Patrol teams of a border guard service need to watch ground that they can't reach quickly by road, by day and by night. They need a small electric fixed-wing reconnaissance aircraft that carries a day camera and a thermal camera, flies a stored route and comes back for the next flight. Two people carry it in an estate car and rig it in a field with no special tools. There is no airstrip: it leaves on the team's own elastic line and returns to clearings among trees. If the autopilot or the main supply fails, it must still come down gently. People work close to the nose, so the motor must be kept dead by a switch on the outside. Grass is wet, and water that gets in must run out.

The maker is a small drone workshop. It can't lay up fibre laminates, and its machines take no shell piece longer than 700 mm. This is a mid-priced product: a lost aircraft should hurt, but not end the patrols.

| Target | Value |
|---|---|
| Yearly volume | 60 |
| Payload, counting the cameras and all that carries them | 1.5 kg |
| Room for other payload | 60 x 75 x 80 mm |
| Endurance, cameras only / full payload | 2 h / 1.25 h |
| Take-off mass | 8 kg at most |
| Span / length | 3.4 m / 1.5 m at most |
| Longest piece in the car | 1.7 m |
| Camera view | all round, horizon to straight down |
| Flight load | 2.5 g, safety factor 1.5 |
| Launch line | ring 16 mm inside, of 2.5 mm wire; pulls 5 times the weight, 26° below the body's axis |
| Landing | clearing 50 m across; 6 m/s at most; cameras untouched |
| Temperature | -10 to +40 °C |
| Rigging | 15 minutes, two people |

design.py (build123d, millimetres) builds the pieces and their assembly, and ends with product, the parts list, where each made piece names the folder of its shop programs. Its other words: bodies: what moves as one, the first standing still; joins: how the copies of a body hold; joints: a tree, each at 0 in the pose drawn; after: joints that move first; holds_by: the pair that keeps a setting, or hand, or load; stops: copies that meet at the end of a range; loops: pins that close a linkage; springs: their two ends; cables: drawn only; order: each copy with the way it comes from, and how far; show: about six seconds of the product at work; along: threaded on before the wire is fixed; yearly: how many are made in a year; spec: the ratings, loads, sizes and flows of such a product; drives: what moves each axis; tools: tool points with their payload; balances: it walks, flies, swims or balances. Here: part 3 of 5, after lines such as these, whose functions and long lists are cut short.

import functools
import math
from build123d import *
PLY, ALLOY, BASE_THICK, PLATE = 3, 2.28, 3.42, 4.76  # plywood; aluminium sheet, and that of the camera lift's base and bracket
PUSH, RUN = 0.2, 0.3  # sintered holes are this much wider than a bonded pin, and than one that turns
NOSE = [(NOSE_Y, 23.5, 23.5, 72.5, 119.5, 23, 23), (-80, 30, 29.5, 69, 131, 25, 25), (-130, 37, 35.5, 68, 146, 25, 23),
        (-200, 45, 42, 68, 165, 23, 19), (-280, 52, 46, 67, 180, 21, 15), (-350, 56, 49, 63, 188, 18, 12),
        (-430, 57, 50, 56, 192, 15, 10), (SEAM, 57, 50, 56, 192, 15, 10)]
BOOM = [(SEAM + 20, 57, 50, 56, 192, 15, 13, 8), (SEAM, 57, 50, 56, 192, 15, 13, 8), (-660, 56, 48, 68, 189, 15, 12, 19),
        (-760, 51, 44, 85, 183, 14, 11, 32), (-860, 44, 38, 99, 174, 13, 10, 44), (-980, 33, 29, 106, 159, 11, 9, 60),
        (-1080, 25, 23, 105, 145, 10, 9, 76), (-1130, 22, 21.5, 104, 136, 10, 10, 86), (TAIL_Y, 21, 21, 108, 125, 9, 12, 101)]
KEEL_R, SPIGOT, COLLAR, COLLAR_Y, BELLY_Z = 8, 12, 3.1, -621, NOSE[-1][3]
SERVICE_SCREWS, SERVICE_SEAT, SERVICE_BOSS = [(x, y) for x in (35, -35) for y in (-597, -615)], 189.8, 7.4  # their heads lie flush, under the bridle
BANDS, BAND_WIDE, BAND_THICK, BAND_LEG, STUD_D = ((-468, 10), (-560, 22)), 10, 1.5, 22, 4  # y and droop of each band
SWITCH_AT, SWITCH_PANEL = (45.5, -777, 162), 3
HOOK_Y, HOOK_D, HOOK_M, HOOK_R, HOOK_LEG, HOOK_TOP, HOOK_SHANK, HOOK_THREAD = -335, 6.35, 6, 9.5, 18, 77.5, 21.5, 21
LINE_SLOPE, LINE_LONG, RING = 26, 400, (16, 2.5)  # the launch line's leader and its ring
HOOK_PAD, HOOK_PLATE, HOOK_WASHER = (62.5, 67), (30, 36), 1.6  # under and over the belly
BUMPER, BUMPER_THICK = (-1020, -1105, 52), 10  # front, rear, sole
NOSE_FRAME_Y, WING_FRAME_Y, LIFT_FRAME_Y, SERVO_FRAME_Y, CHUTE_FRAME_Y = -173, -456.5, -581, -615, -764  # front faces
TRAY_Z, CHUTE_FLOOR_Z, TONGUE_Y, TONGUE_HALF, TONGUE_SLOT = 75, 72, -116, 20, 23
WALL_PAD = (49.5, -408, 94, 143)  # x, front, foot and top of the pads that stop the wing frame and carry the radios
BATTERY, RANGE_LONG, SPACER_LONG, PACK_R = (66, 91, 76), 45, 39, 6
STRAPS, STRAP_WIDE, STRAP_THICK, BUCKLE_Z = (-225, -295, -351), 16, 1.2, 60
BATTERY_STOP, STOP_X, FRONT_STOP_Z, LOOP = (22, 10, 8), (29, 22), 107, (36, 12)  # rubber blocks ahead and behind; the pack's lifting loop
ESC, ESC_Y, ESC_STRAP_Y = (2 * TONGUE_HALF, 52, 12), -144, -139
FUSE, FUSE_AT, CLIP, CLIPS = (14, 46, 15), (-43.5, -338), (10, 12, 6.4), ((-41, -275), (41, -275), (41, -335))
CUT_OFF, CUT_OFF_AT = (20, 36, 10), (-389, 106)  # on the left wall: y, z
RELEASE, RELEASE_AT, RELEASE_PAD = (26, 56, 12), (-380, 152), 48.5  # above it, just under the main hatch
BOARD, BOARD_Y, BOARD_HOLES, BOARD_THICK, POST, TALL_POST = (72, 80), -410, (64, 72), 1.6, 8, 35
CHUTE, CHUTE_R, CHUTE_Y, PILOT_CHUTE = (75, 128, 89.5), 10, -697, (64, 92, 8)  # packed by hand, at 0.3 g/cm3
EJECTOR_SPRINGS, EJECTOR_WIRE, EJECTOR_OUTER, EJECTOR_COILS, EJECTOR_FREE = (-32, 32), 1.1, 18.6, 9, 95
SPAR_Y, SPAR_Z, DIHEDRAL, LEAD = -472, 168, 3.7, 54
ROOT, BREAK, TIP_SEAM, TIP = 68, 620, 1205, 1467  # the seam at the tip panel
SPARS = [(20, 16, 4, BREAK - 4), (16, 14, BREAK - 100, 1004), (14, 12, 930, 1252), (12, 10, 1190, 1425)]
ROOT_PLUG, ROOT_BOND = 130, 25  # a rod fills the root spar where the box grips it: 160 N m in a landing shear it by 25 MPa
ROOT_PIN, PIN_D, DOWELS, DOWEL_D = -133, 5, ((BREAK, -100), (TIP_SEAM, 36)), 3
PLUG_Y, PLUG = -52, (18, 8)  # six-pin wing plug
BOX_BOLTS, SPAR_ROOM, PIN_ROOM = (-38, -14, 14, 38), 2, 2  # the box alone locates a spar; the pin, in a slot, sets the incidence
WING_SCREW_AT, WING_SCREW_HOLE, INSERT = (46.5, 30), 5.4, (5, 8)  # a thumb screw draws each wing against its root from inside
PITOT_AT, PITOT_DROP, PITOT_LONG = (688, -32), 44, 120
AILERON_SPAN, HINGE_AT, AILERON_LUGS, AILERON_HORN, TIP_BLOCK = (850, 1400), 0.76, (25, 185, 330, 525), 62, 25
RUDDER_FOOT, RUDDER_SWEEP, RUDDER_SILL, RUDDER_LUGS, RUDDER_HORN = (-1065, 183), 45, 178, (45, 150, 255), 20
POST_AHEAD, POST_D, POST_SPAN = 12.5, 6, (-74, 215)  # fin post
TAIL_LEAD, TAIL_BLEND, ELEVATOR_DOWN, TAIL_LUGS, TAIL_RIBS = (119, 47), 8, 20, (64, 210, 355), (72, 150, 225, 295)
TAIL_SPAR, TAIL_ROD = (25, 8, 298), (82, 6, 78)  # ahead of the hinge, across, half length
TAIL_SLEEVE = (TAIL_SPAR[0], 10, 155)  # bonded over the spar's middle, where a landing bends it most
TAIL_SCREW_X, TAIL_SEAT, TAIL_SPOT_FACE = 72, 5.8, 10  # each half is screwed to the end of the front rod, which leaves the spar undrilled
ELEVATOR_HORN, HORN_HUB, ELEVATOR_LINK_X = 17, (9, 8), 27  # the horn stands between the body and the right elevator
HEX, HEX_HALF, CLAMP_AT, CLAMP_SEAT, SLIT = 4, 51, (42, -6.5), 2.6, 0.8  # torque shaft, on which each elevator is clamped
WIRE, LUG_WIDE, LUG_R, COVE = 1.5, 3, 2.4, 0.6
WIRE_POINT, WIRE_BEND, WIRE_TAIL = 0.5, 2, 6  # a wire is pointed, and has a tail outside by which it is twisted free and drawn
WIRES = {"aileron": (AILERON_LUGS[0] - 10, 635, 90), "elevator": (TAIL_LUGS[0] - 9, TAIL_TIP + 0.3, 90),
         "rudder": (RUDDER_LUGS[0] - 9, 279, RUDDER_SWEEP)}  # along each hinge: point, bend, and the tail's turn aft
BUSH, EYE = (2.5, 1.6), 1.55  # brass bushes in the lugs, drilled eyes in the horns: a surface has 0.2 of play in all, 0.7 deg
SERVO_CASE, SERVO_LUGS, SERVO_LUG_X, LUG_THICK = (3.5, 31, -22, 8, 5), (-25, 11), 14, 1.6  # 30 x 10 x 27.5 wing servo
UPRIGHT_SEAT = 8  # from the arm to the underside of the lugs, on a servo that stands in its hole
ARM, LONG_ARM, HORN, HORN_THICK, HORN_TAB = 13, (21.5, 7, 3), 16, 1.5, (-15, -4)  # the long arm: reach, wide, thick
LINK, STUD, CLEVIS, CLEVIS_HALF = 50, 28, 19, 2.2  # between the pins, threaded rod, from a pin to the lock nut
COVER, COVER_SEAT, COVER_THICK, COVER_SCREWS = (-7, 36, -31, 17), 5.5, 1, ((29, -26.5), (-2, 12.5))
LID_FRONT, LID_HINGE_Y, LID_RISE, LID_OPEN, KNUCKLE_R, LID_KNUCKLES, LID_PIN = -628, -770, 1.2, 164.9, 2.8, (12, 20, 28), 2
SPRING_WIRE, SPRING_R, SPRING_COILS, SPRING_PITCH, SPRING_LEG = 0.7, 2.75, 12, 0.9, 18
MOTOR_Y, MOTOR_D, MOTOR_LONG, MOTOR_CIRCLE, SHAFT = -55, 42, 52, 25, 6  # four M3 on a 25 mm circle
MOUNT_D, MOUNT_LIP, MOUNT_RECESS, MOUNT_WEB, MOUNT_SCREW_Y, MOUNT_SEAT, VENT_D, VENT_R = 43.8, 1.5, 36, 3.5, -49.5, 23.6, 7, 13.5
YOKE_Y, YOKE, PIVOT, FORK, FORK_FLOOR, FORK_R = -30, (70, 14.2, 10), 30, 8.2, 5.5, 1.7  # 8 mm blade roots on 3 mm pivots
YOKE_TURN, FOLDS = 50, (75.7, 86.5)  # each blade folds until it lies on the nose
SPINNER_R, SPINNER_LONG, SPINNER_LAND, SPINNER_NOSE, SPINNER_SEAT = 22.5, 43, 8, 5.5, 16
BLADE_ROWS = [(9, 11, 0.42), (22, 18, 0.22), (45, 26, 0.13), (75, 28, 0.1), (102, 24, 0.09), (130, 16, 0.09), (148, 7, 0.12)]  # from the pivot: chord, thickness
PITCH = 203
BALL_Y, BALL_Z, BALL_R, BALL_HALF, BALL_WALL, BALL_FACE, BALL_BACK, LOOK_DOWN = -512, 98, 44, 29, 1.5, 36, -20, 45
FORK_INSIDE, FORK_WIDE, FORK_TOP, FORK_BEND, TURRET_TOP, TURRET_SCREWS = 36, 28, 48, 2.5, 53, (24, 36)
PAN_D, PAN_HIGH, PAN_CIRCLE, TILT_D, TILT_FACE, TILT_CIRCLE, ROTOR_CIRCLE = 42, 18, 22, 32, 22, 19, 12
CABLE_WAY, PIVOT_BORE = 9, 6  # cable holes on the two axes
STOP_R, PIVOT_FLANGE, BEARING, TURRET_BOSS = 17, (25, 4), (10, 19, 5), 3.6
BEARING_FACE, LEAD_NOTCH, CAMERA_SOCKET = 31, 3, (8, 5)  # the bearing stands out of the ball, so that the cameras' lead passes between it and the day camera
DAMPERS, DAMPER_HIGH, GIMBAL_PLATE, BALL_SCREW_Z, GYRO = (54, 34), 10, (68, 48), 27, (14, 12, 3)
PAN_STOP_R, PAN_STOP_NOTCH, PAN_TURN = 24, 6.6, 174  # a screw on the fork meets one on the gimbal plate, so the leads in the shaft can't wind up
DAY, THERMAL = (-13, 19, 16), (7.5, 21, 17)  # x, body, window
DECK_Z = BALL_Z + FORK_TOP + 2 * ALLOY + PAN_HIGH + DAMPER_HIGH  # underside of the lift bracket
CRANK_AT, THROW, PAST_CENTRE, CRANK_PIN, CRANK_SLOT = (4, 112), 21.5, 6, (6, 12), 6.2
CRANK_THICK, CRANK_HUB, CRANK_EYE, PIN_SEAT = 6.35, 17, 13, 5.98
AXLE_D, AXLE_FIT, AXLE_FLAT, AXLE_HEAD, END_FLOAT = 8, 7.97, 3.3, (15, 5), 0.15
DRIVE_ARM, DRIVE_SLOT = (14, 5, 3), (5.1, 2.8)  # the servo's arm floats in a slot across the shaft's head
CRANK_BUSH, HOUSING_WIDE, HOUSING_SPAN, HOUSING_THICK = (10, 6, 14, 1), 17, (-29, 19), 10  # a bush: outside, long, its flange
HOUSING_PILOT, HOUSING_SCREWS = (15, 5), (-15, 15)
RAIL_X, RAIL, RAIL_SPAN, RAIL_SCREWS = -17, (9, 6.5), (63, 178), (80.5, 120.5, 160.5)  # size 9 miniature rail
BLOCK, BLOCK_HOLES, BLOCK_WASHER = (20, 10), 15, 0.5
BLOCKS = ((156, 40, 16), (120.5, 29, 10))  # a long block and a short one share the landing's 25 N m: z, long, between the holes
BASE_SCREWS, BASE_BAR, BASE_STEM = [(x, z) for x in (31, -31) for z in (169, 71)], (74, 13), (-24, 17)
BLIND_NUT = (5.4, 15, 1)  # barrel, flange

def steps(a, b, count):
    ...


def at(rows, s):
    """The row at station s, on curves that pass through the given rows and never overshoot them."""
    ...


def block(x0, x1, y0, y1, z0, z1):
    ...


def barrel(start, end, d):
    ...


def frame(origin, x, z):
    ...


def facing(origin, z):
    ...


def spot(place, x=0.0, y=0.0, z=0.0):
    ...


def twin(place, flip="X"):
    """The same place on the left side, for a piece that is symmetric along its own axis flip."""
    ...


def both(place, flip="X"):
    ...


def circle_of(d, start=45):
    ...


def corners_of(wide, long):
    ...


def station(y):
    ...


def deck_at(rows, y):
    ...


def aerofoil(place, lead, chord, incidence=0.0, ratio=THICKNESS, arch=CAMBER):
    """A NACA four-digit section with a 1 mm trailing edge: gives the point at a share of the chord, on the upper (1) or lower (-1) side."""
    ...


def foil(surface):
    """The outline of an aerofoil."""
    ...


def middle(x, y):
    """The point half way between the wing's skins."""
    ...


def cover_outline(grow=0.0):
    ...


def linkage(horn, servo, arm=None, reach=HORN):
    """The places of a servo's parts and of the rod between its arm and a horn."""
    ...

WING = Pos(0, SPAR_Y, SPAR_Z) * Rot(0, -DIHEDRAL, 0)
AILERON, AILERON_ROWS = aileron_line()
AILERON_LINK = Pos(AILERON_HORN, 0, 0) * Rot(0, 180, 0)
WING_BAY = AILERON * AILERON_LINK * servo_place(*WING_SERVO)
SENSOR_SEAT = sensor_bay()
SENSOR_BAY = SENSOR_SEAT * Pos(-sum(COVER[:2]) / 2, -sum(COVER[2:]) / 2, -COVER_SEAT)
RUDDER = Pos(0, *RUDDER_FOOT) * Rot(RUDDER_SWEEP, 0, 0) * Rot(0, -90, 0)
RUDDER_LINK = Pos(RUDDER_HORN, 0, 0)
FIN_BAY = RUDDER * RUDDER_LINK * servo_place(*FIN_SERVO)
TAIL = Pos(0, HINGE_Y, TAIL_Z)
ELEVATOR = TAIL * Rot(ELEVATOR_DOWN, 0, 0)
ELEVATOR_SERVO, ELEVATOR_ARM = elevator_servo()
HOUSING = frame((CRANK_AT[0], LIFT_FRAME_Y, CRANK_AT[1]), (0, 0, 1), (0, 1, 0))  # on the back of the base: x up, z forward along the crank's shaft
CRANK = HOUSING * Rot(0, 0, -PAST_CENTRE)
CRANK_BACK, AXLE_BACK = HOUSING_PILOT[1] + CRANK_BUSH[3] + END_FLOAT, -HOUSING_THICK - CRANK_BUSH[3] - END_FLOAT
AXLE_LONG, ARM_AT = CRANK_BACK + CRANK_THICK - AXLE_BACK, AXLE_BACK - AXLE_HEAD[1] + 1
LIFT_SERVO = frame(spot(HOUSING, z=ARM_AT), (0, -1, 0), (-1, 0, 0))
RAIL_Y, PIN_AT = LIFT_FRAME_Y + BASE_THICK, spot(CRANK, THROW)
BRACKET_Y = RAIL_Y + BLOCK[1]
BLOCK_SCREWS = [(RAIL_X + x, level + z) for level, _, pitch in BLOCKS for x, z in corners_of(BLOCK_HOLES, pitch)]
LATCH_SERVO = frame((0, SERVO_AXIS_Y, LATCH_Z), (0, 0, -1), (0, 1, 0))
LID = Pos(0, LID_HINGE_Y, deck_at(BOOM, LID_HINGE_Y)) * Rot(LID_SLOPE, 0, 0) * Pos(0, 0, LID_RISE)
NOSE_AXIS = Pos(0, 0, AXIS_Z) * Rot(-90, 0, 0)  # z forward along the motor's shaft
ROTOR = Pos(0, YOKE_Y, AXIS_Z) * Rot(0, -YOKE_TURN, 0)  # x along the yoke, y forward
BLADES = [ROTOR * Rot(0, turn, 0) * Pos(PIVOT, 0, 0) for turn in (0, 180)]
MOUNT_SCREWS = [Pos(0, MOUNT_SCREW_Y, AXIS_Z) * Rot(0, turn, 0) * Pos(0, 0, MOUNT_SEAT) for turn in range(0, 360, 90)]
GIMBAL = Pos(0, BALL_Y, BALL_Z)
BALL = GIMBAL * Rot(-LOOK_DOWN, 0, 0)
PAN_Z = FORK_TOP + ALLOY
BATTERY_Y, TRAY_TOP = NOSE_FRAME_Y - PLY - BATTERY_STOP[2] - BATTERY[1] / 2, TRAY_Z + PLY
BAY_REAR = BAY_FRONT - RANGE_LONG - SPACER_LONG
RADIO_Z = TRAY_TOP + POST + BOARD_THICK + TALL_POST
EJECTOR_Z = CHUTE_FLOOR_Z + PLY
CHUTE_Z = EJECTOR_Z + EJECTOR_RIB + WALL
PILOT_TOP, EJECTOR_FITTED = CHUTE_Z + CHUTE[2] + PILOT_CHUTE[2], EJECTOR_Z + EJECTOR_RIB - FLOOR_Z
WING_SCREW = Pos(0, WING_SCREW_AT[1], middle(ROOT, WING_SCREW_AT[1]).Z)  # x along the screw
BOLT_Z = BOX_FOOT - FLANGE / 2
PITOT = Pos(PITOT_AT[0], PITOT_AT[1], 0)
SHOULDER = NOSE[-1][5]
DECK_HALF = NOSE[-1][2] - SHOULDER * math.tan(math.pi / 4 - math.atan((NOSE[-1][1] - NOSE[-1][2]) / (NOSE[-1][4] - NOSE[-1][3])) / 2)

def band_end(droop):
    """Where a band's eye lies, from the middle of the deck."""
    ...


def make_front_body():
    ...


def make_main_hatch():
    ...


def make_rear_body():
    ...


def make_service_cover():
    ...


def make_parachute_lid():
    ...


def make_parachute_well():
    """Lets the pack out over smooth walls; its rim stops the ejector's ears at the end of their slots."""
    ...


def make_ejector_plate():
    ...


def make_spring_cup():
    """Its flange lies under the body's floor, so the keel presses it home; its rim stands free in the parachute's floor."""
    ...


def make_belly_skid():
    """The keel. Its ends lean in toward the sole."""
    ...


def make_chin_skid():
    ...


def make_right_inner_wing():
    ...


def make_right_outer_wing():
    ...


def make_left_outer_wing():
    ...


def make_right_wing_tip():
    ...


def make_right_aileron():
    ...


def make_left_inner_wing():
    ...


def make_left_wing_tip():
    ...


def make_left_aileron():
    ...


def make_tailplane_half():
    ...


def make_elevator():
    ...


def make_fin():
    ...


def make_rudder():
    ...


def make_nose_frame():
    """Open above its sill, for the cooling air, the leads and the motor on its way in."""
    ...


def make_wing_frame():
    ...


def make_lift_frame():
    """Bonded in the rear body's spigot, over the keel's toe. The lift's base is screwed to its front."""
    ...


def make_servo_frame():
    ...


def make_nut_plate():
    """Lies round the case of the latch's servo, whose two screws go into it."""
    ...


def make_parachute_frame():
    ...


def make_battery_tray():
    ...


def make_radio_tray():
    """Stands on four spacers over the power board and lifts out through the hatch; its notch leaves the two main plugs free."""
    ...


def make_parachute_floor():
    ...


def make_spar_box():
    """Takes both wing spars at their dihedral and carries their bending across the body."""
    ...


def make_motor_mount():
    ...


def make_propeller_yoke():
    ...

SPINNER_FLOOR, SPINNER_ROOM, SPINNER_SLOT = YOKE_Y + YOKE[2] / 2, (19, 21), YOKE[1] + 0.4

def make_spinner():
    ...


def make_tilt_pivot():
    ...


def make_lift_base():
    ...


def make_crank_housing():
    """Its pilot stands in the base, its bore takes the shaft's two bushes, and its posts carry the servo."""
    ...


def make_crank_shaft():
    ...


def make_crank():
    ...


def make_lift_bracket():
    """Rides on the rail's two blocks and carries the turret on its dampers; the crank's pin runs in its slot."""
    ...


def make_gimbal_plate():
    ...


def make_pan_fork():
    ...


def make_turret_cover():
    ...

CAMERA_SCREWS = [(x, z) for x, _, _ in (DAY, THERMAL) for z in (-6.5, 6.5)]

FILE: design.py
# ---------------------------------------------------------------- Small pieces

def make_sensor_cover():
    with BuildPart() as cover:
        with BuildSketch():
            add(cover_outline())
            with Locations(COVER_SCREWS):
                Circle(1.25, mode=Mode.SUBTRACT)
        extrude(amount=COVER_THICK / 2, both=True)
    return cover.part


def make_servo_cover():
    with BuildPart() as cover:
        add(make_sensor_cover())
        with BuildSketch():
            SlotOverall(17, 3, rotation=90)
        extrude(amount=COVER_THICK, both=True, mode=Mode.SUBTRACT)
    return cover.part


def make_control_horn():
    rear, front = HORN_TAB
    with BuildPart() as horn:
        with BuildSketch(Plane.YZ):
            with BuildLine():
                eye = CenterArc((0, HORN), 2.8, -25, 165)
                Polyline(eye @ 1, (rear, 7), (rear, 0), (front, 0), (front, 9), eye @ 0)
            make_face()
            with Locations((0, HORN)):
                Circle(EYE / 2, mode=Mode.SUBTRACT)
        extrude(amount=HORN_THICK / 2, both=True)
    return horn.part


def make_elevator_horn():
    (hub, long), eye = (HORN_HUB[0] / 2, HORN_HUB[1]), 2.8
    lean = math.degrees(math.asin((hub - eye) / ELEVATOR_HORN))
    with BuildPart() as horn:
        with BuildSketch(Plane.YZ):
            with BuildLine():
                top, foot = CenterArc((0, ELEVATOR_HORN), eye, lean, 180 - 2 * lean), CenterArc((0, 0), hub, 180 - lean, 180 + 2 * lean)
                Line(top @ 1, foot @ 0)
                Line(foot @ 1, top @ 0)
            make_face()
        extrude(amount=long / 2, both=True)
        with BuildSketch(Plane.XZ):  # the flanks run in to a blade that the clevis takes
            half = [(long / 2, -hub), (long / 2, hub - 1), (HORN_THICK / 2, ELEVATOR_HORN - 6), (HORN_THICK / 2, ELEVATOR_HORN + eye)]
            Polygon(*half, *((-x, z) for x, z in reversed(half)), align=None)
        extrude(amount=hub + 1, both=True, mode=Mode.INTERSECT)
        with BuildSketch(Plane.YZ):
            RegularPolygon((HEX + PUSH) / 2, 6, major_radius=False)
            with Locations((0, ELEVATOR_HORN)):
                Circle(EYE / 2)
        extrude(amount=long, both=True, mode=Mode.SUBTRACT)
    return horn.part


def make_elevator_shaft():
    with BuildPart() as shaft:
        with BuildSketch(Plane.YZ):
            RegularPolygon(HEX / 2, 6, major_radius=False)
        extrude(amount=HEX_HALF, both=True)
    return shaft.part


def hinge_wire(start, end, turn):
    with BuildPart() as wire:
        with BuildLine():
            Line((start, 0), (end, 0))
            bend = JernArc((end, 0), (1, 0), WIRE_BEND, -turn)
            Line(bend @ 1, bend @ 1 + (bend % 1) * WIRE_TAIL)
        with BuildSketch(Plane.YZ.offset(start)):
            Circle(WIRE / 2)
        sweep()
        chamfer(wire.faces().filter_by(GeomType.PLANE).edges(), WIRE_POINT)
    return wire.part


def make_hinge_bush():
    with BuildPart() as bush:
        with BuildSketch(Plane.YZ):
            Circle(BUSH[0] / 2)
            Circle(BUSH[1] / 2, mode=Mode.SUBTRACT)
        extrude(amount=LUG_WIDE / 2, both=True)
    return bush.part


def make_aileron_wire():
    return hinge_wire(*WIRES["aileron"])


def make_elevator_wire():
    return hinge_wire(*WIRES["elevator"])


def make_rudder_wire():
    return hinge_wire(*WIRES["rudder"])


def make_tow_hook():
    with BuildPart() as hook:
        with BuildLine(Plane.YZ):
            FilletPolyline((0, 0), (0, -HOOK_SHANK - HOOK_R), (-HOOK_R - HOOK_LEG, -HOOK_SHANK - HOOK_R), radius=HOOK_R)
        with BuildSketch():
            Circle(HOOK_D / 2)
        sweep()
        with BuildSketch():
            Circle(HOOK_D)
            Circle(HOOK_M / 2, mode=Mode.SUBTRACT)
        extrude(amount=-HOOK_THREAD, mode=Mode.SUBTRACT)
    return hook.part


def make_hook_plate():
    with BuildPart() as plate:
        with BuildSketch():
            RectangleRounded(*HOOK_PLATE, 4)
            Circle(HOOK_M / 2 + 0.25, mode=Mode.SUBTRACT)
        extrude(amount=ALLOY)
    return plate.part


def make_tail_bumper():
    front, rear, sole = BUMPER
    with BuildPart() as bumper:
        with BuildSketch(Plane.YZ) as outline:
            keel = [(y, at(BOOM, y)[7] - 0.1) for y in steps(front, rear - 10, 4)]
            Polygon(*keel, (rear + 8, sole), (front - 6, sole - 9), align=None)
            fillet(outline.vertices().sort_by(Axis.Y)[:2], 4)
        extrude(amount=BUMPER_THICK / 2, both=True)
    return bumper.part


def make_battery_stop():
    with BuildPart() as stop:
        with BuildSketch():
            RectangleRounded(*BATTERY_STOP[:2], 1)
        extrude(amount=BATTERY_STOP[2])
    return stop.part


def make_bay_spacer():
    with BuildPart() as spacer:
        with BuildSketch():
            RectangleRounded(BATTERY[0], BATTERY[2], PACK_R)
        extrude(amount=SPACER_LONG)
    return spacer.part


def make_ejector_spring():
    with BuildPart() as spring:
        with BuildSketch():
            Circle(EJECTOR_OUTER / 2)
            Circle(EJECTOR_OUTER / 2 - EJECTOR_WIRE, mode=Mode.SUBTRACT)
        extrude(amount=EJECTOR_FITTED)
    return spring.part


def make_lid_spring():
    half = SPRING_COILS * SPRING_PITCH / 2
    with BuildPart() as spring:
        with BuildSketch(Plane.YZ):
            Circle(SPRING_R + SPRING_WIRE / 2 + 0.01)
            Circle(SPRING_R - SPRING_WIRE / 2 - 0.01, mode=Mode.SUBTRACT)
        extrude(amount=half + SPRING_WIRE / 2 + 0.01, both=True)
        add([barrel((side * half, 0, -SPRING_R), (side * half, side * SPRING_LEG, -SPRING_R), SPRING_WIRE) for side in (1, -1)])
    return spring.part


def make_autopilot_pad():
    with BuildPart() as pad:
        with BuildSketch():
            RectangleRounded(36, 14, 2)
        extrude(amount=3)
    return pad.part


def make_power_board():
    with BuildPart() as board:
        with BuildSketch():
            RectangleRounded(*BOARD, 3)
            with GridLocations(*BOARD_HOLES, 2, 2):
                Circle(1.6, mode=Mode.SUBTRACT)
        extrude(amount=BOARD_THICK)
    return board.part


# ---------------------------------------------------------------- Bought pieces

UP, DOWN = (Align.CENTER, Align.CENTER, Align.MIN), (Align.CENTER, Align.CENTER, Align.MAX)


def screw(d, long, head, high):
    with BuildPart() as part:
        Cylinder(head / 2, high, align=UP)
        fillet(part.edges().sort_by(Axis.Z)[-1], 0.3 * high)
        Cylinder(d / 2, long, align=DOWN)
    return part.part


def button_screw(d, long):
    return screw(d, long, 1.9 * d, 0.55 * d)


def cap_screw(d, long):
    return screw(d, long, {2: 3.8, 3: 5.5}[d], d)


def tapping_screw(long):
    return screw(2.2, long, 4.2, 1.8)


def nut(d, flats, high):
    with BuildPart() as part:
        with BuildSketch():
            RegularPolygon(flats / 2, 6, major_radius=False)
            Circle(d / 2, mode=Mode.SUBTRACT)
        extrude(amount=high)
    return part.part


def ring(outside, bore, start, end):
    with BuildPart() as part:
        with BuildSketch(Plane.XY.offset(start)):
            Circle(outside / 2)
            if bore:
                Circle(bore / 2, mode=Mode.SUBTRACT)
        extrude(amount=end - start)
    return part.part


def case(wide, long, high, r=2.0, sockets=()):
    """A boxed unit standing on z = 0; sockets: (x, y, z) of the plugs in its top, ends and sides."""
    with BuildPart() as part:
        with BuildSketch():
            RectangleRounded(wide, long, r)
        extrude(amount=high)
        chamfer(part.edges().group_by(Axis.Z)[-1], min(0.8, high / 4))
        for socket in sockets:
            with Locations(socket):
                Box(*((4, 5) if abs(socket[0]) == wide / 2 else (5, 4)), 4, mode=Mode.SUBTRACT)
    return part.part

def carbon_tube(outside, bore, start, end, holes=(), hole=0.0):
    """Along x, ground a tenth under its name; holes are drilled across it."""
    with BuildPart() as tube:
        with BuildSketch(Plane.YZ.offset(start)):
            Circle(outside / 2 - 0.05)
            if bore:
                Circle(bore / 2, mode=Mode.SUBTRACT)
        extrude(amount=end - start)
        chamfer(tube.edges().filter_by(GeomType.CIRCLE).group_by(SortBy.RADIUS)[-1], 0.3)
        for x in holes:
            with Locations((x, 0, 0)):
                Cylinder(hole / 2, 2 * outside, mode=Mode.SUBTRACT)
    return tube.part


def servo_case(upright=False):
    """Its lugs lie along the axis, to be screwed down flat, or across it."""
    x0, x1, y0, y1, half = SERVO_CASE
    lugs = Plane((UPRIGHT_SEAT - LUG_THICK / 2, 0, 0), x_dir=(0, 0, -1), z_dir=(1, 0, 0)) if upright else Plane((SERVO_LUG_X, 0, 0))
    with BuildPart() as servo:
        add(block(x0, x1, y0, y1, -half, half))
        chamfer(servo.edges().filter_by(Axis.X), 0.6)
        with BuildSketch(lugs):
            with Locations((0, sum(SERVO_LUGS) / 2)):
                RectangleRounded(8, SERVO_LUGS[1] - SERVO_LUGS[0] + 5.5, 2)
                with GridLocations(0, SERVO_LUGS[1] - SERVO_LUGS[0], 1, 2):
                    Circle(1.2, mode=Mode.SUBTRACT)
        extrude(amount=LUG_THICK / 2, both=True)
        with Locations(facing((x0, 0, 0), (-1, 0, 0))):
            Hole(2.53, 5)
    return servo.part


def servo_arm(reach=ARM, wide=5, thick=LUG_THICK, eye=EYE):
    with BuildPart() as arm:
        with BuildSketch(Plane.YZ):
            Circle(wide / 2 + 1)
            SlotCenterPoint((0, reach / 2), (0, reach), wide)
            with Locations((0, reach)):
                Circle(eye / 2, mode=Mode.SUBTRACT)
        extrude(amount=thick / 2, both=True)
        add([barrel((0, 0, 0), (SERVO_CASE[0] - 0.2, 0, 0), 6.8), barrel((0, 0, 0), (SERVO_CASE[0] + 4.8, 0, 0), 5)])
    return arm.part


def make_lift_arm():
    long, wide, thick = DRIVE_ARM
    with BuildPart() as arm:
        with BuildSketch(Plane.YZ):
            SlotOverall(long, wide, rotation=90)
        extrude(amount=thick / 2, both=True)
        add([barrel((thick / 2, 0, 0), (SERVO_CASE[0] - 0.2, 0, 0), 6.8), barrel((0, 0, 0), (SERVO_CASE[0] + 4.8, 0, 0), 5)])
    return arm.part


def flanged(outside, bore, long, flange, thick):
    """A sleeve below z = 0, and its flange above."""
    with BuildPart() as sleeve:
        Cylinder(flange / 2, thick, align=UP)
        Cylinder(outside / 2, long - thick, align=DOWN)
        Cylinder(bore / 2, 2 * long, mode=Mode.SUBTRACT)
    return sleeve.part


def make_lift_rail():
    wide, high = RAIL
    with BuildPart() as rail:
        with BuildSketch(Plane.XY.offset(RAIL_SPAN[0])):
            Rectangle(wide, high, align=(Align.CENTER, Align.MIN))
            with Locations((-wide / 2, high - 2), (wide / 2, high - 2)):
                Circle(0.9, mode=Mode.SUBTRACT)
        extrude(amount=RAIL_SPAN[1] - RAIL_SPAN[0])
        with Locations([facing((0, 0, z), (0, -1, 0)) for z in RAIL_SCREWS]):
            Hole(2, high)
    return rail.part


def rail_block(long, pitch):
    wide, high = BLOCK
    with BuildPart() as slider:
        with BuildSketch():
            with Locations((0, high)):
                Rectangle(wide, high - 2, align=(Align.CENTER, Align.MAX))
            Rectangle(RAIL[0] + 0.1, 2 * RAIL[1] + 0.1, mode=Mode.SUBTRACT)
            with Locations((-RAIL[0] / 2, RAIL[1] - 2), (RAIL[0] / 2, RAIL[1] - 2)):
                Circle(0.85)
        extrude(amount=long / 2, both=True)
        with Locations([facing((x, high, z), (0, 1, 0)) for x, z in corners_of(BLOCK_HOLES, pitch)]):
            Hole(1.5, 3.5)
    return slider.part


def make_wing_screw():
    """DIN 464 M4 x 30."""
    with BuildPart() as thumb:
        with BuildSketch(Plane.XZ):
            Polygon((0, -30), (2, -30), (2, 0), (4, 0), (4, 6), (8, 6), (8, 9), (7.5, 9.5), (0, 9.5), align=None)
        revolve(axis=Axis.Z)
    return thumb.part


def make_tray_post():
    with BuildPart() as post:
        with BuildSketch():
            RegularPolygon(5.5 / 2, 6, major_radius=False)
        extrude(amount=TALL_POST)
        Cylinder(1.5, 6, align=DOWN)
        with Locations((0, 0, TALL_POST)):
            Hole(1.5, 6)
    return post.part


def make_clevis():
    with BuildPart() as clevis:
        add([block(-CLEVIS_HALF, CLEVIS_HALF, -2.3, 10, -CLEVIS_HALF, CLEVIS_HALF), barrel((0, 10, 0), (0, CLEVIS, 0), 4.2)])
        add([block(-0.9, 0.9, -3, 8, -3, 3), barrel((-3, 0, 0), (3, 0, 0), 1.55), barrel((0, 9, 0), (0, CLEVIS, 0), 2)], mode=Mode.SUBTRACT)
    return clevis.part


def make_clevis_pin():
    """A pin on a spring leaf, which clips round the clevis's shank."""
    with BuildPart() as pin:
        with BuildSketch(station(14)):
            Circle(CLEVIS_HALF + 0.3)
            Circle(2.08, mode=Mode.SUBTRACT)
            with Locations((-0.7, 0)):
                Rectangle(5, 6, align=(Align.MAX, Align.CENTER), mode=Mode.SUBTRACT)
        extrude(amount=3)
        add([block(CLEVIS_HALF, CLEVIS_HALF + 0.3, -1.5, 12, -1.2, 1.2), barrel((-CLEVIS_HALF, 0, 0), (CLEVIS_HALF, 0, 0), 1.5)])
    return pin.part


def stator(d, long, base, bore, circle, thread):
    """An outrunner's foot and winding; the foot's face lies at z = 0, the motor below it."""
    with BuildPart() as part:
        Cylinder(d / 2, base, align=DOWN)
        Cylinder(d / 2 - 3.5, long - base - 0.3, align=DOWN)
        Hole(bore / 2, long)
        with Locations(circle_of(circle)):
            Hole(thread / 2, base + 0.5)
    return part.part


def bell(d, long, base):
    with BuildPart() as part:
        with Locations((0, 0, -base - 0.4)):
            Cylinder(d / 2, long - base - 0.4, align=DOWN)
            Hole(d / 2 - 3.2, long - 2 * base - 0.4)
    return part.part


def gimbal_rotor(d, long, base, bore, circle, thread):
    with BuildPart() as part:
        add(bell(d, long, base))
        Cylinder(bore / 2 + 0.95, long, align=DOWN)
        Hole(bore / 2, long)
        with Locations([facing((x, y, -long), (0, 0, -1)) for x, y in circle_of(circle)]):
            Hole(thread / 2, base - 0.1)
    return part.part


def make_motor_rotor():
    shoulder, tip = YOKE_Y - YOKE[2] / 2 - MOTOR_Y, SPINNER_FLOOR + 5 - MOTOR_Y
    with BuildPart() as rotor:
        add(bell(MOTOR_D, MOTOR_LONG, 6))
        add([barrel((0, 0, -MOTOR_LONG), (0, 0, shoulder), 8), barrel((0, 0, 0), (0, 0, tip), SHAFT - 0.01)])
        add(block(-4, 4, -2.5, -4, shoulder + 2, shoulder + 8), mode=Mode.SUBTRACT)  # flat for the set screw
        with Locations((0, 0, tip)):
            Hole(1.5, 7)
    return rotor.part


def make_blade():
    with BuildPart() as blade:
        with BuildSketch():
            Circle(4.2)
            Rectangle(11, 5, align=(Align.MIN, Align.CENTER))
        extrude(amount=FORK / 2 - 0.1, both=True)
        with BuildSketch():  # the heel meets the yoke when the blade is open
            Polygon((0, 0), (0, 4), (-FORK_FLOOR, 4), (-FORK_FLOOR, 0.8), align=None)
        extrude(amount=FORK / 2 - FORK_R - 0.1, both=True)
        twist = lambda x: math.degrees(math.atan(PITCH / (2 * math.pi * (PIVOT + x))))
        rows = [at(BLADE_ROWS, x) for x in steps(BLADE_ROWS[0][0], BLADE_ROWS[-1][0], 12)]
        add(Solid.make_loft([foil(aerofoil(Pos(x, 0, 0) * Rot(twist(x) - 90, 0, 0), 0.42 * chord, chord, 0, ratio)) for x, chord, ratio in rows]))
        Cylinder(1.55, 10, mode=Mode.SUBTRACT)
    return blade.part


def camera(x, body, pane):
    with BuildPart() as unit:
        add([block(x - body / 2, x + body / 2, BALL_BACK, 14, -body / 2, body / 2), barrel((x, 14, 0), (x, BALL_FACE - 2.5, 0), pane)])
        with Locations([facing((u, BALL_BACK, z), (0, -1, 0)) for u, z in CAMERA_SCREWS if u == x]):
            Hole(1, 5)
        if x == DAY[0]:  # the shroud of its socket reaches through the camera plate
            for less, mode in ((0.8, Mode.ADD), (2, Mode.SUBTRACT)):
                with BuildSketch(station(BALL_BACK)):
                    with Locations((x, 0)):
                        RectangleRounded(CAMERA_SOCKET[0] - less, CAMERA_SOCKET[1] - less, 0.7)
                extrude(amount=ALLOY + 0.5, mode=mode)
    return unit.part


def make_damper():
    with BuildPart() as damper:
        Cylinder(5, DAMPER_HIGH, align=UP)
        with Locations(Pos(0, 0, DAMPER_HIGH), Rot(180, 0, 0)):
            Hole(1.5, 4.4)
    return damper.part


def make_cable_bush():
    with BuildPart() as bush:
        Cylinder(CABLE_WAY / 2 + 1, 0.5, align=UP)
        Cylinder(CABLE_WAY / 2 - 0.05, ALLOY, align=DOWN)
        Cylinder(CABLE_WAY / 2 - 0.7, 10, mode=Mode.SUBTRACT)
    return bush.part


def hatch_band(droop):
    """As it lies stretched between its studs."""
    end = band_end(droop)
    with BuildPart() as band:
        with BuildSketch(Plane.XZ):
            with BuildLine():
                ends = []
                for rise in (0, BAND_THICK):
                    arc = CenterArc((DECK_HALF, -SHOULDER), SHOULDER + rise, 90, -droop)
                    tip = spot(end, 5, 0, rise)
                    Line((0, rise), arc @ 0)
                    ends.append(Line(arc @ 1, (tip.X, tip.Z)) @ 1)
                Line(*ends)
                Line((0, 0), (0, BAND_THICK))
            make_face()
        extrude(amount=BAND_WIDE / 2, both=True)
        with Locations(end * Pos(0, 0, BAND_THICK)):
            Hole(STUD_D / 2, 2)
        mirror(about=Plane.YZ)
    return band.part


def cell_pack(long):
    with BuildPart() as pack:
        Box(BATTERY[0], long, BATTERY[2], align=UP)
        fillet(pack.edges().filter_by(Axis.Y), PACK_R)
    return pack.part


def make_battery():
    with BuildPart() as pack:
        add(cell_pack(BATTERY[1]))
        with BuildSketch(Plane.YZ):  # lifting loop, behind the strap
            with Locations((STRAPS[0] - BATTERY_Y - (STRAP_WIDE + LOOP[0]) / 2 - 3, BATTERY[2])):
                RectangleRounded(LOOP[0], 2 * LOOP[1], 10)
                RectangleRounded(LOOP[0] - 2 * STRAP_THICK, 2 * (LOOP[1] - STRAP_THICK), 10 - STRAP_THICK, mode=Mode.SUBTRACT)
        extrude(amount=STRAP_WIDE / 2, both=True)
    return pack.part


def make_parachute_release():
    _, size, r, sockets = UNITS["Parachute release"]
    with BuildPart() as unit:
        add(case(*size, r, sockets.values()))
        with Locations((-6, 16, size[2] - 2)):  # its sunk slide switch
            Box(5, 10, 2, align=UP, mode=Mode.SUBTRACT)
            with Locations((0, 2.5)):
                Box(3, 3, 2, align=UP)
    return unit.part


def battery_strap(upper):
    """The webbing round the pack: the sling under the tray with its two buckles, or the strap that joins them over the top."""
    wide, _, high = BATTERY
    with BuildPart() as strap:
        with BuildSketch(Plane.XZ):
            for grow, mode in ((STRAP_THICK, Mode.ADD), (0, Mode.SUBTRACT)):
                with BuildSketch(mode=mode) as loop:
                    with Locations((0, (high - PLY) / 2)):
                        Rectangle(wide + 2 * grow, high + PLY + 2 * grow)
                    fillet(loop.vertices().group_by(Axis.Y)[-1], PACK_R + grow)
            with Locations((0, BUCKLE_Z)):
                Rectangle(100, 100, align=(Align.CENTER, Align.MIN), mode=Mode.INTERSECT if upper else Mode.SUBTRACT)
        extrude(amount=STRAP_WIDE / 2, both=True)
        if not upper:
            add([block(side * wide / 2, side * (wide / 2 + 2.2), -STRAP_WIDE / 2 - 1.5, STRAP_WIDE / 2 + 1.5, BUCKLE_Z - 6, BUCKLE_Z) for side in (1, -1)])
    return strap.part


def make_controller_strap():
    with BuildPart() as strap:
        with BuildSketch(Plane.XZ):
            with Locations((0, (ESC[2] - PLY) / 2)):
                Rectangle(ESC[0] + 2 * STRAP_THICK, ESC[2] + PLY + 2 * STRAP_THICK)
                Rectangle(ESC[0], ESC[2] + PLY, mode=Mode.SUBTRACT)
        extrude(amount=STRAP_WIDE / 2, both=True)
    return strap.part


def make_cable_clip():
    wide, long, high = CLIP
    with BuildPart() as clip:
        Box(wide, long, 1, align=UP)
        with BuildSketch(Plane.XZ):
            with Locations((0, high / 2)):
                RectangleRounded(wide, high, 1)
                Rectangle(wide - 2, high - 2, mode=Mode.SUBTRACT)
        extrude(amount=long / 4, both=True)
    return clip.part


def make_parachute():
    with BuildPart() as pack:
        Box(*CHUTE, align=UP)
        fillet(pack.edges(), CHUTE_R)
    return pack.part


def wing_plug(start, end, nose):
    with BuildPart() as plug:
        add(block(start, end, -PLUG[0] / 2, PLUG[0] / 2, -PLUG[1] / 2, PLUG[1] / 2))
        with BuildSketch(Plane.YZ):
            with GridLocations(4.5, 3.5, 3, 2):
                Circle(0.75 if nose else 0.8)
        extrude(amount=-5 if nose else -5.5, mode=Mode.ADD if nose else Mode.SUBTRACT)
    return plug.part


def make_pitot_probe():
    with BuildPart() as probe:
        add([barrel((0, 0, -3), (0, 0, -PITOT_DROP - 3), 6), barrel((0, 0, -PITOT_DROP), (0, PITOT_LONG, -PITOT_DROP), 4)])
        add([barrel((0, 0, -3), (0, 0, -PITOT_DROP - 1), 2), barrel((0, 0, -PITOT_DROP), (0, PITOT_LONG, -PITOT_DROP), 1.5)], mode=Mode.SUBTRACT)
    return probe.part


def make_safety_switch():
    with BuildPart() as switch:
        add([block(-6.5, 6.5, -4, 4, -13, -SWITCH_PANEL), *(block(x - 0.4, x + 0.4, -1, 1, -17, -13) for x in (-2.4, 2.4)), ring(6, 0, -SWITCH_PANEL, 5),
             ring(3, 0, 5, 14)])
    return switch.part


def make_launch_ring():
    with BuildPart() as part:
        Torus(sum(RING) / 2, RING[1] / 2)
    return part.part


# ---------------------------------------------------------------- Where the copies stand

def leftward(places):
    """A right wing's linkage as it stands in the left wing."""
    flips = dict(case="Z", cover="Z", arm="Y")
    return {part: [twin(p, flips.get(part, "X")) for p in spots] for part, spots in places.items()}


RIGHT_LINK = linkage(WING * AILERON * AILERON_LINK, WING * WING_BAY)
LINKS = [RIGHT_LINK, leftward(RIGHT_LINK), linkage(RUDDER * RUDDER_LINK, FIN_BAY)]
TAIL_LINK = linkage(ELEVATOR * Pos(ELEVATOR_LINK_X, 0, 0) * Rot(180, 0, 0), ELEVATOR_SERVO, ELEVATOR_ARM, ELEVATOR_HORN)
TAIL_LINK["pin"] = [place * Rot(0, 180, 0) for place in TAIL_LINK["pin"]]  # both clips on the side away from the body
TAIL_LINK["servo_screw"] = [ELEVATOR_SERVO * facing((UPRIGHT_SEAT - LUG_THICK, y, 0), (-1, 0, 0)) for y in SERVO_LUGS]
ALL_LINKS = [*LINKS, TAIL_LINK]
WINGS, LEFT_WING, LEFT_AILERON = both(WING, "Y"), Pos(0, SPAR_Y, SPAR_Z) * Rot(0, DIHEDRAL, 0), twin(WING * AILERON)
ACROSS, FLIP = Rot(0, 90, 0), Rot(180, 0, 0)  # turn a piece's z along x, and down
TAIL_HALVES = [Rot(0, turn, 0) for turn in (0, 180)]
HINGES = [*((line, AILERON_LUGS) for line in both(WING * AILERON, "Y")), *((TAIL * side, TAIL_LUGS) for side in TAIL_HALVES), (RUDDER, RUDDER_LUGS)]
BUSHES = [line * Pos(x, 0, 0) for line, lugs in HINGES for x in lugs]
CLAMPS = [ELEVATOR * Pos(side * CLAMP_AT[0], CLAMP_AT[1], 0) for side in (1, -1)]
LIFT_LUGS = [LIFT_SERVO * facing((UPRIGHT_SEAT, y, 0), (1, 0, 0)) for y in SERVO_LUGS]
FRAME_SCREWS = [*LIFT_LUGS, *(LATCH_SERVO * Pos(SERVO_LUG_X, y, LUG_THICK / 2) for y in SERVO_LUGS)]
CRANK_BUSHES = [HOUSING * Pos(0, 0, HOUSING_PILOT[1]), HOUSING * Pos(0, 0, -HOUSING_THICK) * FLIP]
BLOCK_BOLTS = [facing((x, BRACKET_Y + PLATE, z), (0, 1, 0)) for x, z in BLOCK_SCREWS]
SENSOR_COVERS = both(WING * SENSOR_BAY * Pos(0, 0, COVER_SEAT + COVER_THICK / 2), "Z")
SENSOR_SCREWS = [both(WING * SENSOR_BAY * Pos(x, y, COVER_SEAT + COVER_THICK))[side] for side in (0, 1) for x, y in COVER_SCREWS]
BOLTS = [facing((x, WING_FRAME_Y, SPAR_Z + BOLT_Z), (0, 1, 0)) for x in BOX_BOLTS]
POSTS = [Pos(x, BOARD_Y + y, TRAY_TOP) for x, y in corners_of(*BOARD_HOLES)]
STOPS = [*(frame((side * STOP_X[0], NOSE_FRAME_Y - PLY, FRONT_STOP_Z), (0, 0, 1), (0, -1, 0)) for side in (1, -1)),
         *(Pos(side * STOP_X[1], BAY_REAR - BATTERY_STOP[1] / 2, TRAY_TOP) for side in (1, -1))]
MOTOR = NOSE_AXIS * Pos(0, 0, MOTOR_Y)
SPINNER = ROTOR * Rot(-90, 0, 0) * Pos(0, 0, -YOKE_Y)
PAN_MOTOR = GIMBAL * Pos(0, 0, PAN_Z + PAN_HIGH)
TILT_LONG = FORK_INSIDE - TILT_FACE
DAMPER_FEET = [GIMBAL * Pos(x, y, PAN_Z + PAN_HIGH + ALLOY) for x, y in corners_of(*DAMPERS)]
TURRET_SIDES = [GIMBAL * Rot(0, 0, turn) for turn in (0, 180)]
TILT_STOP = TURRET_SIDES[1] * Pos(FORK_INSIDE + ALLOY, 0, STOP_R) * ACROSS
FORK_STOP, PLATE_STOP = GIMBAL * Pos(-PAN_STOP_R, 0, FORK_TOP) * FLIP * Rot(0, 0, 90), PAN_MOTOR * Pos(PAN_STOP_R, 0, ALLOY) * Rot(0, 0, 90)
BEARING_AT = BALL * Pos(-BEARING_FACE, 0, 0) * ACROSS
CUPS = [Pos(0, CHUTE_Y + y, BELLY_Z) for y in EJECTOR_SPRINGS]
SWITCH = frame(SWITCH_AT, (0, 0, 1), (1, 0, 0))
LAUNCH = Pos(0, HOOK_Y - HOOK_R, HOOK_TOP - HOOK_SHANK) * Rot(-LINE_SLOPE, 0, 0) * Pos(0, HOOK_R - HOOK_D / 2 + RING[0] / 2, 0)  # y along the line
AUTOPILOT_AT, AUTOPILOT_PAD, ANTENNA_AT = (-9, -422), 3, (40, 105)


def on_wall(side, y, z, pad=WALL_PAD[0]):
    """A unit's place on a wall pad, its length fore and aft."""
    return frame((side * pad, y, z), (0, 0, side), (-side, 0, 0))


UNITS = {  # place, size, corner radius, sockets
    "Autopilot": (Pos(*AUTOPILOT_AT, RADIO_Z + PLY + AUTOPILOT_PAD), (38, 60, 15), 3,
                  {"5 V": (0, 30, 7.5), "servo rail": (8, 30, 7.5), "throttle": (13, 24, 15), "receiver": (13, 16, 15), "payload": (-13, 24, 15),
                   "telemetry": (-19, -10, 7.5), "release": (-19, 20, 4), "right wing": (11, -23, 15), "left wing": (-11, -23, 15),
                   "gimbal": (10, -30, 8), "elevator": (-2, -30, 10), "rudder": (-8, -30, 7)}),
    "Manual receiver": (Pos(23, -415, RADIO_Z + PLY), (18, 38, 8), 2, {"autopilot": (0, 9, 8)}),
    "Satellite receiver": (WING * SENSOR_SEAT * FLIP, (28, 28, 10), 5, {"wing plug": (-14, 0, 6)}),
    "Telemetry radio": (on_wall(-1, -430.5, 108), (26, 44, 10), 2, {"autopilot": (-13, -1.5, 5.5), "antenna": (0, -22, 6)}),
    "Airspeed sensor": (twin(WING * SENSOR_SEAT * FLIP), (26, 17, 9), 2, {"wing plug": (13, 0, 6), "hose": (-13, 0, 6)}),
    "Video transmitter": (on_wall(1, -432, 118), (36, 36, 12), 3, {"12 V": (-6, -6, 12), "video": (13, -18, 7), "antenna": (-13, -18, 7)}),
    "Gimbal controller": (Pos(0, BALL_Y - 34.5, DECK_Z) * Rot(0, 180, 0), (40, 17, 8), 2,
                          {"autopilot": (-20, 4.5, 4), "video": (-20, 0, 4), "12 V": (-20, -4.5, 4), "pan": (-12, 4, 8), "pan encoder": (12, 4, 8),
                           "tilt": (-6, 8.5, 4), "tilt encoder": (0, 8.5, 4), "cameras": (6, 8.5, 4)}),
    "Parachute release": (on_wall(-1, *RELEASE_AT, RELEASE_PAD), RELEASE, 2,
                          {"latch": (-6, -28, 6), "lift": (0, -28, 6), "switch": (6, -28, 6), "autopilot": (13, -22, 6), "12 V": (13, -14, 6),
                           "cut-off": (13, 2, 6)}),
    "Motor cut-off": (on_wall(-1, *CUT_OFF_AT), CUT_OFF, 2, {"in": (-1, 4, 10), "out": (-1, 18, 5), "loop": (-10, 11, 7)}),
    "Camera gyro": (BALL * Pos(DAY[0], 0, -DAY[1] / 2) * Rot(0, 180, 0), GYRO, 1, {}),
}


def boxed(name):
    place, size, r, sockets = UNITS[name]
    return place * case(*size, r, sockets.values())


def each(part, links=LINKS):
    return [place for link in links for place in link[part]]


if __name__ == "__main__":
    servo, upright, long_arm, clevis = servo_case(), servo_case(True), servo_arm(*LONG_ARM, 3), make_clevis()
    m3x6, m25x6, m2_nut, lock_nut, m4_washer = button_screw(3, 6), button_screw(2.5, 6), nut(2, 4, 1.6), nut(3, 5.5, 4), ring(9, 4.3, 0, 0.8)
    tailplane, elevator, turret, blade, bush = make_tailplane_half(), make_elevator(), make_turret_cover(), make_blade(), make_hinge_bush()
    assembly = Compound(children=[
        Pos(0, 0, 0) * make_front_body(),  # Front body-1
        Pos(0, 0, 0) * make_rear_body(),  # Rear body-1
        Pos(0, 0, 0) * make_main_hatch(),  # Main hatch-1
        Pos(0, 0, 0) * make_service_cover(),  # Service cover-1
        *[Pos(x, y, SERVICE_SEAT) * tapping_screw(6.5) for x, y in SERVICE_SCREWS],  # Service screw
        Pos(0, BANDS[0][0], deck_at(NOSE, BANDS[0][0])) * hatch_band(BANDS[0][1]),  # Front band-1
        Pos(0, BANDS[1][0], deck_at(NOSE, BANDS[1][0])) * hatch_band(BANDS[1][1]),  # Rear band-1
        Pos(0, 0, 0) * make_tail_bumper(),  # Tail bumper-1
        Pos(0, 0, 0) * make_belly_skid(),  # Belly skid-1
        Pos(0, 0, 0) * make_chin_skid(),  # Chin skid-1
        station(NOSE_FRAME_Y) * make_nose_frame(),  # Nose frame-1
        station(WING_FRAME_Y) * make_wing_frame(),  # Wing frame-1
        station(LIFT_FRAME_Y) * make_lift_frame(),  # Lift frame-1
        station(SERVO_FRAME_Y) * make_servo_frame(),  # Servo frame-1
        station(CHUTE_FRAME_Y) * make_parachute_frame(),  # Parachute frame-1
        Pos(0, 0, TRAY_Z) * make_battery_tray(),  # Battery tray-1
        Pos(0, BOARD_Y, RADIO_Z) * make_radio_tray(),  # Radio tray-1
        Pos(0, 0, CHUTE_FLOOR_Z) * make_parachute_floor(),  # Parachute floor-1
        Pos(0, SPAR_Y, SPAR_Z) * make_spar_box(),  # Spar box-1
        *[place * m4_washer for place in BOLTS],  # Box washer
        *[place * Pos(0, 0, 0.8) * button_screw(4, 10) for place in BOLTS],  # Box screw, thread lock
        *[place * make_wing_screw() for place in both(WING * WING_SCREW * Pos(WING_SCREW_AT[0], 0, 0) * Rot(0, -90, 0))],  # Wing screw
        Pos(0, HOOK_Y, HOOK_TOP) * make_tow_hook(),  # Tow hook-1
        Pos(0, HOOK_Y, HOOK_PAD[1]) * make_hook_plate(),  # Hook plate-1
        Pos(0, HOOK_Y, HOOK_PAD[0] - HOOK_WASHER) * ring(12, 6.4, 0, HOOK_WASHER),  # Hook washer-1
        Pos(0, HOOK_Y, HOOK_PAD[0] - HOOK_WASHER) * FLIP * nut(HOOK_M, 10, 3),  # Hook nut-1
        Pos(0, HOOK_Y, HOOK_PAD[1] + ALLOY) * nut(HOOK_M, 10, 7),  # Hook lock nut-1
        LAUNCH * make_launch_ring(),  # Launch ring-1

        WING * make_right_inner_wing(),  # Right inner wing-1
        WING * make_right_outer_wing(),  # Right outer wing-1
        WING * make_right_wing_tip(),  # Right wing tip-1
        WING * AILERON * make_right_aileron(),  # Right aileron-1
        LEFT_WING * make_left_inner_wing(),  # Left inner wing-1
        LEFT_WING * make_left_outer_wing(),  # Left outer wing-1
        LEFT_WING * make_left_wing_tip(),  # Left wing tip-1
        LEFT_AILERON * make_left_aileron(),  # Left aileron-1
        *[place * carbon_tube(*SPARS[0]) for place in WINGS],  # Root spar
        *[place * carbon_tube(*SPARS[1]) for place in WINGS],  # Middle spar
        *[place * carbon_tube(*SPARS[2]) for place in WINGS],  # Outer spar
        *[place * carbon_tube(*SPARS[3]) for place in WINGS],  # Tip spar
        *[place * carbon_tube(SPARS[0][1], 0, SPARS[0][2], SPARS[0][2] + ROOT_PLUG) for place in WINGS],  # Root plug
        *[place * ring(INSERT[0], 4, -INSERT[1], 0) for place in both(WING * WING_SCREW * Pos(ROOT, 0, 0) * Rot(0, -90, 0))],  # Wing insert
        *[place * ring(PIN_D, 0, 0, 30) for place in both(WING * Pos(middle(ROOT, ROOT_PIN)) * Pos(-12, 0, 0) * ACROSS)],  # Incidence pin
        *[p * ring(DOWEL_D, 0, 0, 20) for side in (0, 1) for x, y in DOWELS for p in [both(WING * Pos(middle(x, y)) * Pos(-10, 0, 0) * ACROSS)[side]]],  # Wing dowel
        *[place * make_aileron_wire() for place in both(WING * AILERON, "Z")],  # Aileron wire
        *[place * wing_plug(0, 12, True) for place in both(WING * Pos(middle(ROOT, PLUG_Y)), "Y")],  # Wing plug
        *[place * wing_plug(-20, -0.1, False) for place in both(WING * Pos(middle(ROOT, PLUG_Y)), "Y")],  # Wing socket
        twin(WING * PITOT) * make_pitot_probe(),  # Pitot probe-1
        *[place * make_sensor_cover() for place in SENSOR_COVERS],  # Sensor cover
        *[place * tapping_screw(6.5) for place in SENSOR_SCREWS],  # Sensor screw

        *[TAIL * side * tailplane for side in TAIL_HALVES],  # Tailplane half
        *[ELEVATOR * side * elevator for side in TAIL_HALVES],  # Elevator
        *[ELEVATOR * side * make_elevator_wire() for side in TAIL_HALVES],  # Elevator wire
        ELEVATOR * make_elevator_shaft(),  # Elevator shaft-1
        TAIL_LINK["horn"][0] * make_elevator_horn(),  # Elevator horn-1
        *[place * Pos(0, 0, CLAMP_SEAT) * cap_screw(2, 8) for place in CLAMPS],  # Clamp screw, thread lock
        *[place * FLIP * Pos(0, 0, CLAMP_SEAT) * m2_nut for place in CLAMPS],  # Clamp nut
        TAIL * Pos(0, TAIL_SPAR[0], 0) * carbon_tube(TAIL_SPAR[1], 6, -TAIL_SPAR[2], TAIL_SPAR[2]),  # Tailplane spar-1
        TAIL * Pos(0, TAIL_SLEEVE[0], 0) * carbon_tube(TAIL_SLEEVE[1], TAIL_SPAR[1], -TAIL_SLEEVE[2], TAIL_SLEEVE[2]),  # Tailplane sleeve-1
        TAIL * Pos(0, TAIL_ROD[0], 0) * carbon_tube(TAIL_ROD[1], 4, -TAIL_ROD[2], TAIL_ROD[2], (-TAIL_SCREW_X, TAIL_SCREW_X), 3.2),  # Tailplane rod-1
        *[TAIL * Pos(x, TAIL_ROD[0], TAIL_SEAT) * button_screw(3, 16) for x in (TAIL_SCREW_X, -TAIL_SCREW_X)],  # Tailplane screw
        *[TAIL * Pos(x, TAIL_ROD[0], -TAIL_SEAT) * FLIP * lock_nut for x in (TAIL_SCREW_X, -TAIL_SCREW_X)],  # Tailplane nut
        Pos(0, 0, 0) * make_fin(),  # Fin-1
        RUDDER * make_rudder(),  # Rudder-1
        RUDDER * make_rudder_wire(),  # Rudder wire-1
        RUDDER * Pos(0, POST_AHEAD, 0) * carbon_tube(POST_D, 4, *POST_SPAN),  # Fin post-1
        *[place * bush for place in BUSHES],  # Hinge bush

        *[place * servo for place in each("case")],  # Servo
        *[place * servo_arm() for place in each("arm")],  # Servo arm
        ELEVATOR_SERVO * upright,  # Elevator servo-1
        ELEVATOR_ARM * servo_arm(),  # Elevator arm-1
        *[place * clevis for place in each("clevis", ALL_LINKS)],  # Clevis
        *[place * make_clevis_pin() for place in each("pin", ALL_LINKS)],  # Clevis pin
        *[place * m2_nut for place in each("nut", ALL_LINKS)],  # Clevis nut
        *[link["stud"][0] * ring(2, 0, -STUD, 0) for link in ALL_LINKS],  # Threaded rod
        *[place * make_control_horn() for place in each("horn")],  # Control horn
        *[place * make_servo_cover() for place in each("cover")],  # Servo cover
        *[place * tapping_screw(6.5) for place in each("servo_screw", ALL_LINKS)],  # Servo screw
        *[place * tapping_screw(6.5) for place in each("cover_screw")],  # Cover screw
        *[place * cap_screw(2, 8) for place in FRAME_SCREWS],  # Frame screw, thread lock
        LATCH_SERVO * Pos(0, 0, -LUG_THICK / 2 - PLY - ALLOY) * make_nut_plate(),  # Nut plate-1

        LATCH_SERVO * servo,  # Latch servo-1
        LATCH_SERVO * FLIP * long_arm,  # Latch arm-1
        UNITS["Parachute release"][0] * make_parachute_release(),  # Parachute release-1
        Pos(0, 0, 0) * make_parachute_lid(),  # Parachute lid-1
        LID * Pos(-LID_KNUCKLES[2] + 0.5, 0, 0) * ACROSS * ring(LID_PIN, 0, 0, 55),  # Lid pin-1
        LID * make_lid_spring(),  # Lid spring-1
        Pos(0, CHUTE_Y, EJECTOR_Z) * make_parachute_well(),  # Parachute well-1
        Pos(0, CHUTE_Y, EJECTOR_Z) * make_ejector_plate(),  # Ejector plate-1
        *[place * make_spring_cup() for place in CUPS],  # Spring cup
        *[place * Pos(0, 0, COLLAR) * make_ejector_spring() for place in CUPS],  # Ejector spring
        Pos(0, CHUTE_Y, CHUTE_Z) * make_parachute(),  # Parachute-1

        Pos(0, CHUTE_Y, CHUTE_Z + CHUTE[2]) * case(*PILOT_CHUTE, CHUTE_R),  # Pilot chute-1

        MOTOR * make_motor_mount(),  # Motor mount-1
        MOTOR * stator(MOTOR_D, MOTOR_LONG, 6, 8.1, MOTOR_CIRCLE, 3),  # Motor stator-1
        SPINNER * Pos(0, 0, MOTOR_Y) * make_motor_rotor(),  # Motor rotor-1
        *[MOTOR * Pos(x, y, MOUNT_WEB) * cap_screw(3, 8) for x, y in circle_of(MOTOR_CIRCLE)],  # Motor screw, thread lock
        *[place * m3x6 for place in MOUNT_SCREWS],  # Mount screw, thread lock
        ROTOR * make_propeller_yoke(),  # Propeller yoke-1
        ROTOR * Pos(0, 0, 7.5) * ring(4, 0, -5, 0),  # Yoke set screw, thread lock-1
        *[place * Rot(0, 0, -fold) * blade for place, fold in zip(BLADES, FOLDS)],  # Propeller blade
        *[place * Pos(0, 0, YOKE[1] / 2) * cap_screw(3, 20) for place in BLADES],  # Blade screw
        *[place * Pos(0, 0, -YOKE[1] / 2) * FLIP * lock_nut for place in BLADES],  # Blade nut
        SPINNER * make_spinner(),  # Spinner-1
        SPINNER * Pos(0, 0, -SPINNER_SEAT) * cap_screw(3, 10),  # Spinner screw, thread lock-1

        station(RAIL_Y) * make_lift_base(),  # Lift base-1
        *[facing((x, LIFT_FRAME_Y - PLY, z), (0, -1, 0)) * flanged(BLIND_NUT[0], 4, PLY + BLIND_NUT[2], *BLIND_NUT[1:]) for x, z in BASE_SCREWS],  # Blind nut
        *[facing((x, RAIL_Y, z), (0, 1, 0)) * button_screw(4, 10) for x, z in BASE_SCREWS],  # Base screw, thread lock
        Pos(RAIL_X, RAIL_Y, 0) * make_lift_rail(),  # Lift rail-1
        Pos(RAIL_X, RAIL_Y, BLOCKS[0][0]) * rail_block(*BLOCKS[0][1:]),  # Lift block-1
        Pos(RAIL_X, RAIL_Y, BLOCKS[1][0]) * rail_block(*BLOCKS[1][1:]),  # Short block-1
        *[facing((RAIL_X, LIFT_FRAME_Y, z), (0, -1, 0)) * button_screw(4, 8) for z in RAIL_SCREWS],  # Rail screw, thread lock
        Pos(0, 0, 0) * make_lift_bracket(),  # Lift bracket-1
        *[place * ring(7, 3.2, 0, BLOCK_WASHER) for place in BLOCK_BOLTS],  # Block washer
        *[place * Pos(0, 0, BLOCK_WASHER) * button_screw(3, 8) for place in BLOCK_BOLTS],  # Block screw, thread lock
        HOUSING * make_crank_housing(),  # Crank housing-1
        *[HOUSING * Pos(x, 0, BASE_THICK) * button_screw(3, 8) for x in HOUSING_SCREWS],  # Housing screw, thread lock
        *[place * flanged(CRANK_BUSH[0] + 0.04, AXLE_D + 0.03, *CRANK_BUSH[1:]) for place in CRANK_BUSHES],  # Crank bush
        CRANK * Pos(0, 0, AXLE_BACK) * make_crank_shaft(),  # Crank shaft-1
        CRANK * Pos(0, 0, CRANK_BACK) * make_crank(),  # Crank-1
        CRANK * Pos(THROW, 0, CRANK_BACK) * ring(CRANK_PIN[0], 0, 0, CRANK_PIN[1]),  # Crank pin-1
        CRANK * facing((-AXLE_FLAT - 5, 0, CRANK_BACK + CRANK_THICK / 2), (-1, 0, 0)) * ring(3, 0, -5, 0),  # Crank screw, thread lock-1
        LIFT_SERVO * upright,  # Lift servo-1
        CRANK * Pos(0, 0, ARM_AT) * ACROSS * make_lift_arm(),  # Lift arm-1

        PAN_MOTOR * make_gimbal_plate(),  # Gimbal plate-1
        *[place * make_damper() for place in DAMPER_FEET],  # Damper
        *[place * Pos(0, 0, -ALLOY) * FLIP * m3x6 for place in DAMPER_FEET],  # Damper screw, thread lock
        *[place * Pos(0, 0, DAMPER_HIGH + PLATE) * button_screw(3, 8) for place in DAMPER_FEET],  # Bracket screw, thread lock
        PAN_MOTOR * stator(PAN_D, PAN_HIGH, 4.5, 10, PAN_CIRCLE, 3),  # Pan stator-1
        PAN_MOTOR * gimbal_rotor(PAN_D, PAN_HIGH, 4.5, 8, PAN_CIRCLE, 3),  # Pan rotor-1
        *[face * Pos(x, y, 0) * m3x6 for face in (PAN_MOTOR * Pos(0, 0, ALLOY), GIMBAL * Pos(0, 0, FORK_TOP) * FLIP) for x, y in circle_of(PAN_CIRCLE)],  # Pan screw, thread lock
        GIMBAL * make_pan_fork(),  # Pan fork-1
        *[place * make_cable_bush() for place in (PAN_MOTOR * Pos(0, 0, ALLOY), GIMBAL * Pos(0, 0, FORK_TOP) * FLIP, TURRET_SIDES[1] * Pos(FORK_INSIDE + ALLOY, 0, 0) * ACROSS)],  # Cable bush
        GIMBAL * Pos(FORK_INSIDE, 0, 0) * ACROSS * stator(TILT_D, TILT_LONG, 4.5, 6, TILT_CIRCLE, 2.5),  # Tilt stator-1
        BALL * Pos(FORK_INSIDE, 0, 0) * ACROSS * gimbal_rotor(TILT_D, TILT_LONG, 4.5, 4, ROTOR_CIRCLE, 2.5),  # Tilt rotor-1
        *[side * Pos(FORK_INSIDE + ALLOY, y, z) * ACROSS * m25x6 for side in TURRET_SIDES for y, z in circle_of(TILT_CIRCLE)],  # Fork screw, thread lock
        *[BALL * Pos(TILT_FACE - 2, y, z) * Rot(0, -90, 0) * button_screw(2.5, 5) for y, z in circle_of(ROTOR_CIRCLE)],  # Rotor screw, thread lock
        *[place * button_screw(2.5, 12) for place in (TILT_STOP, FORK_STOP)],  # Stop screw, thread lock
        PLATE_STOP * button_screw(2.5, 16),  # Pan stop screw, thread lock-1
        *[place * Pos(0, 0, -ALLOY - 2) * nut(2.5, 5, 2) for place in (TILT_STOP, FORK_STOP, PLATE_STOP)],  # Stop nut
        GIMBAL * Pos(-FORK_INSIDE, 0, 0) * ACROSS * make_tilt_pivot(),  # Tilt pivot-1
        BEARING_AT * ring(12.9, BEARING[0], 0, BEARING[2]),  # Bearing inner ring-1
        BEARING_AT * ring(BEARING[1], 13, 0, BEARING[2]),  # Bearing outer ring-1
        *[side * turret for side in TURRET_SIDES],  # Turret cover
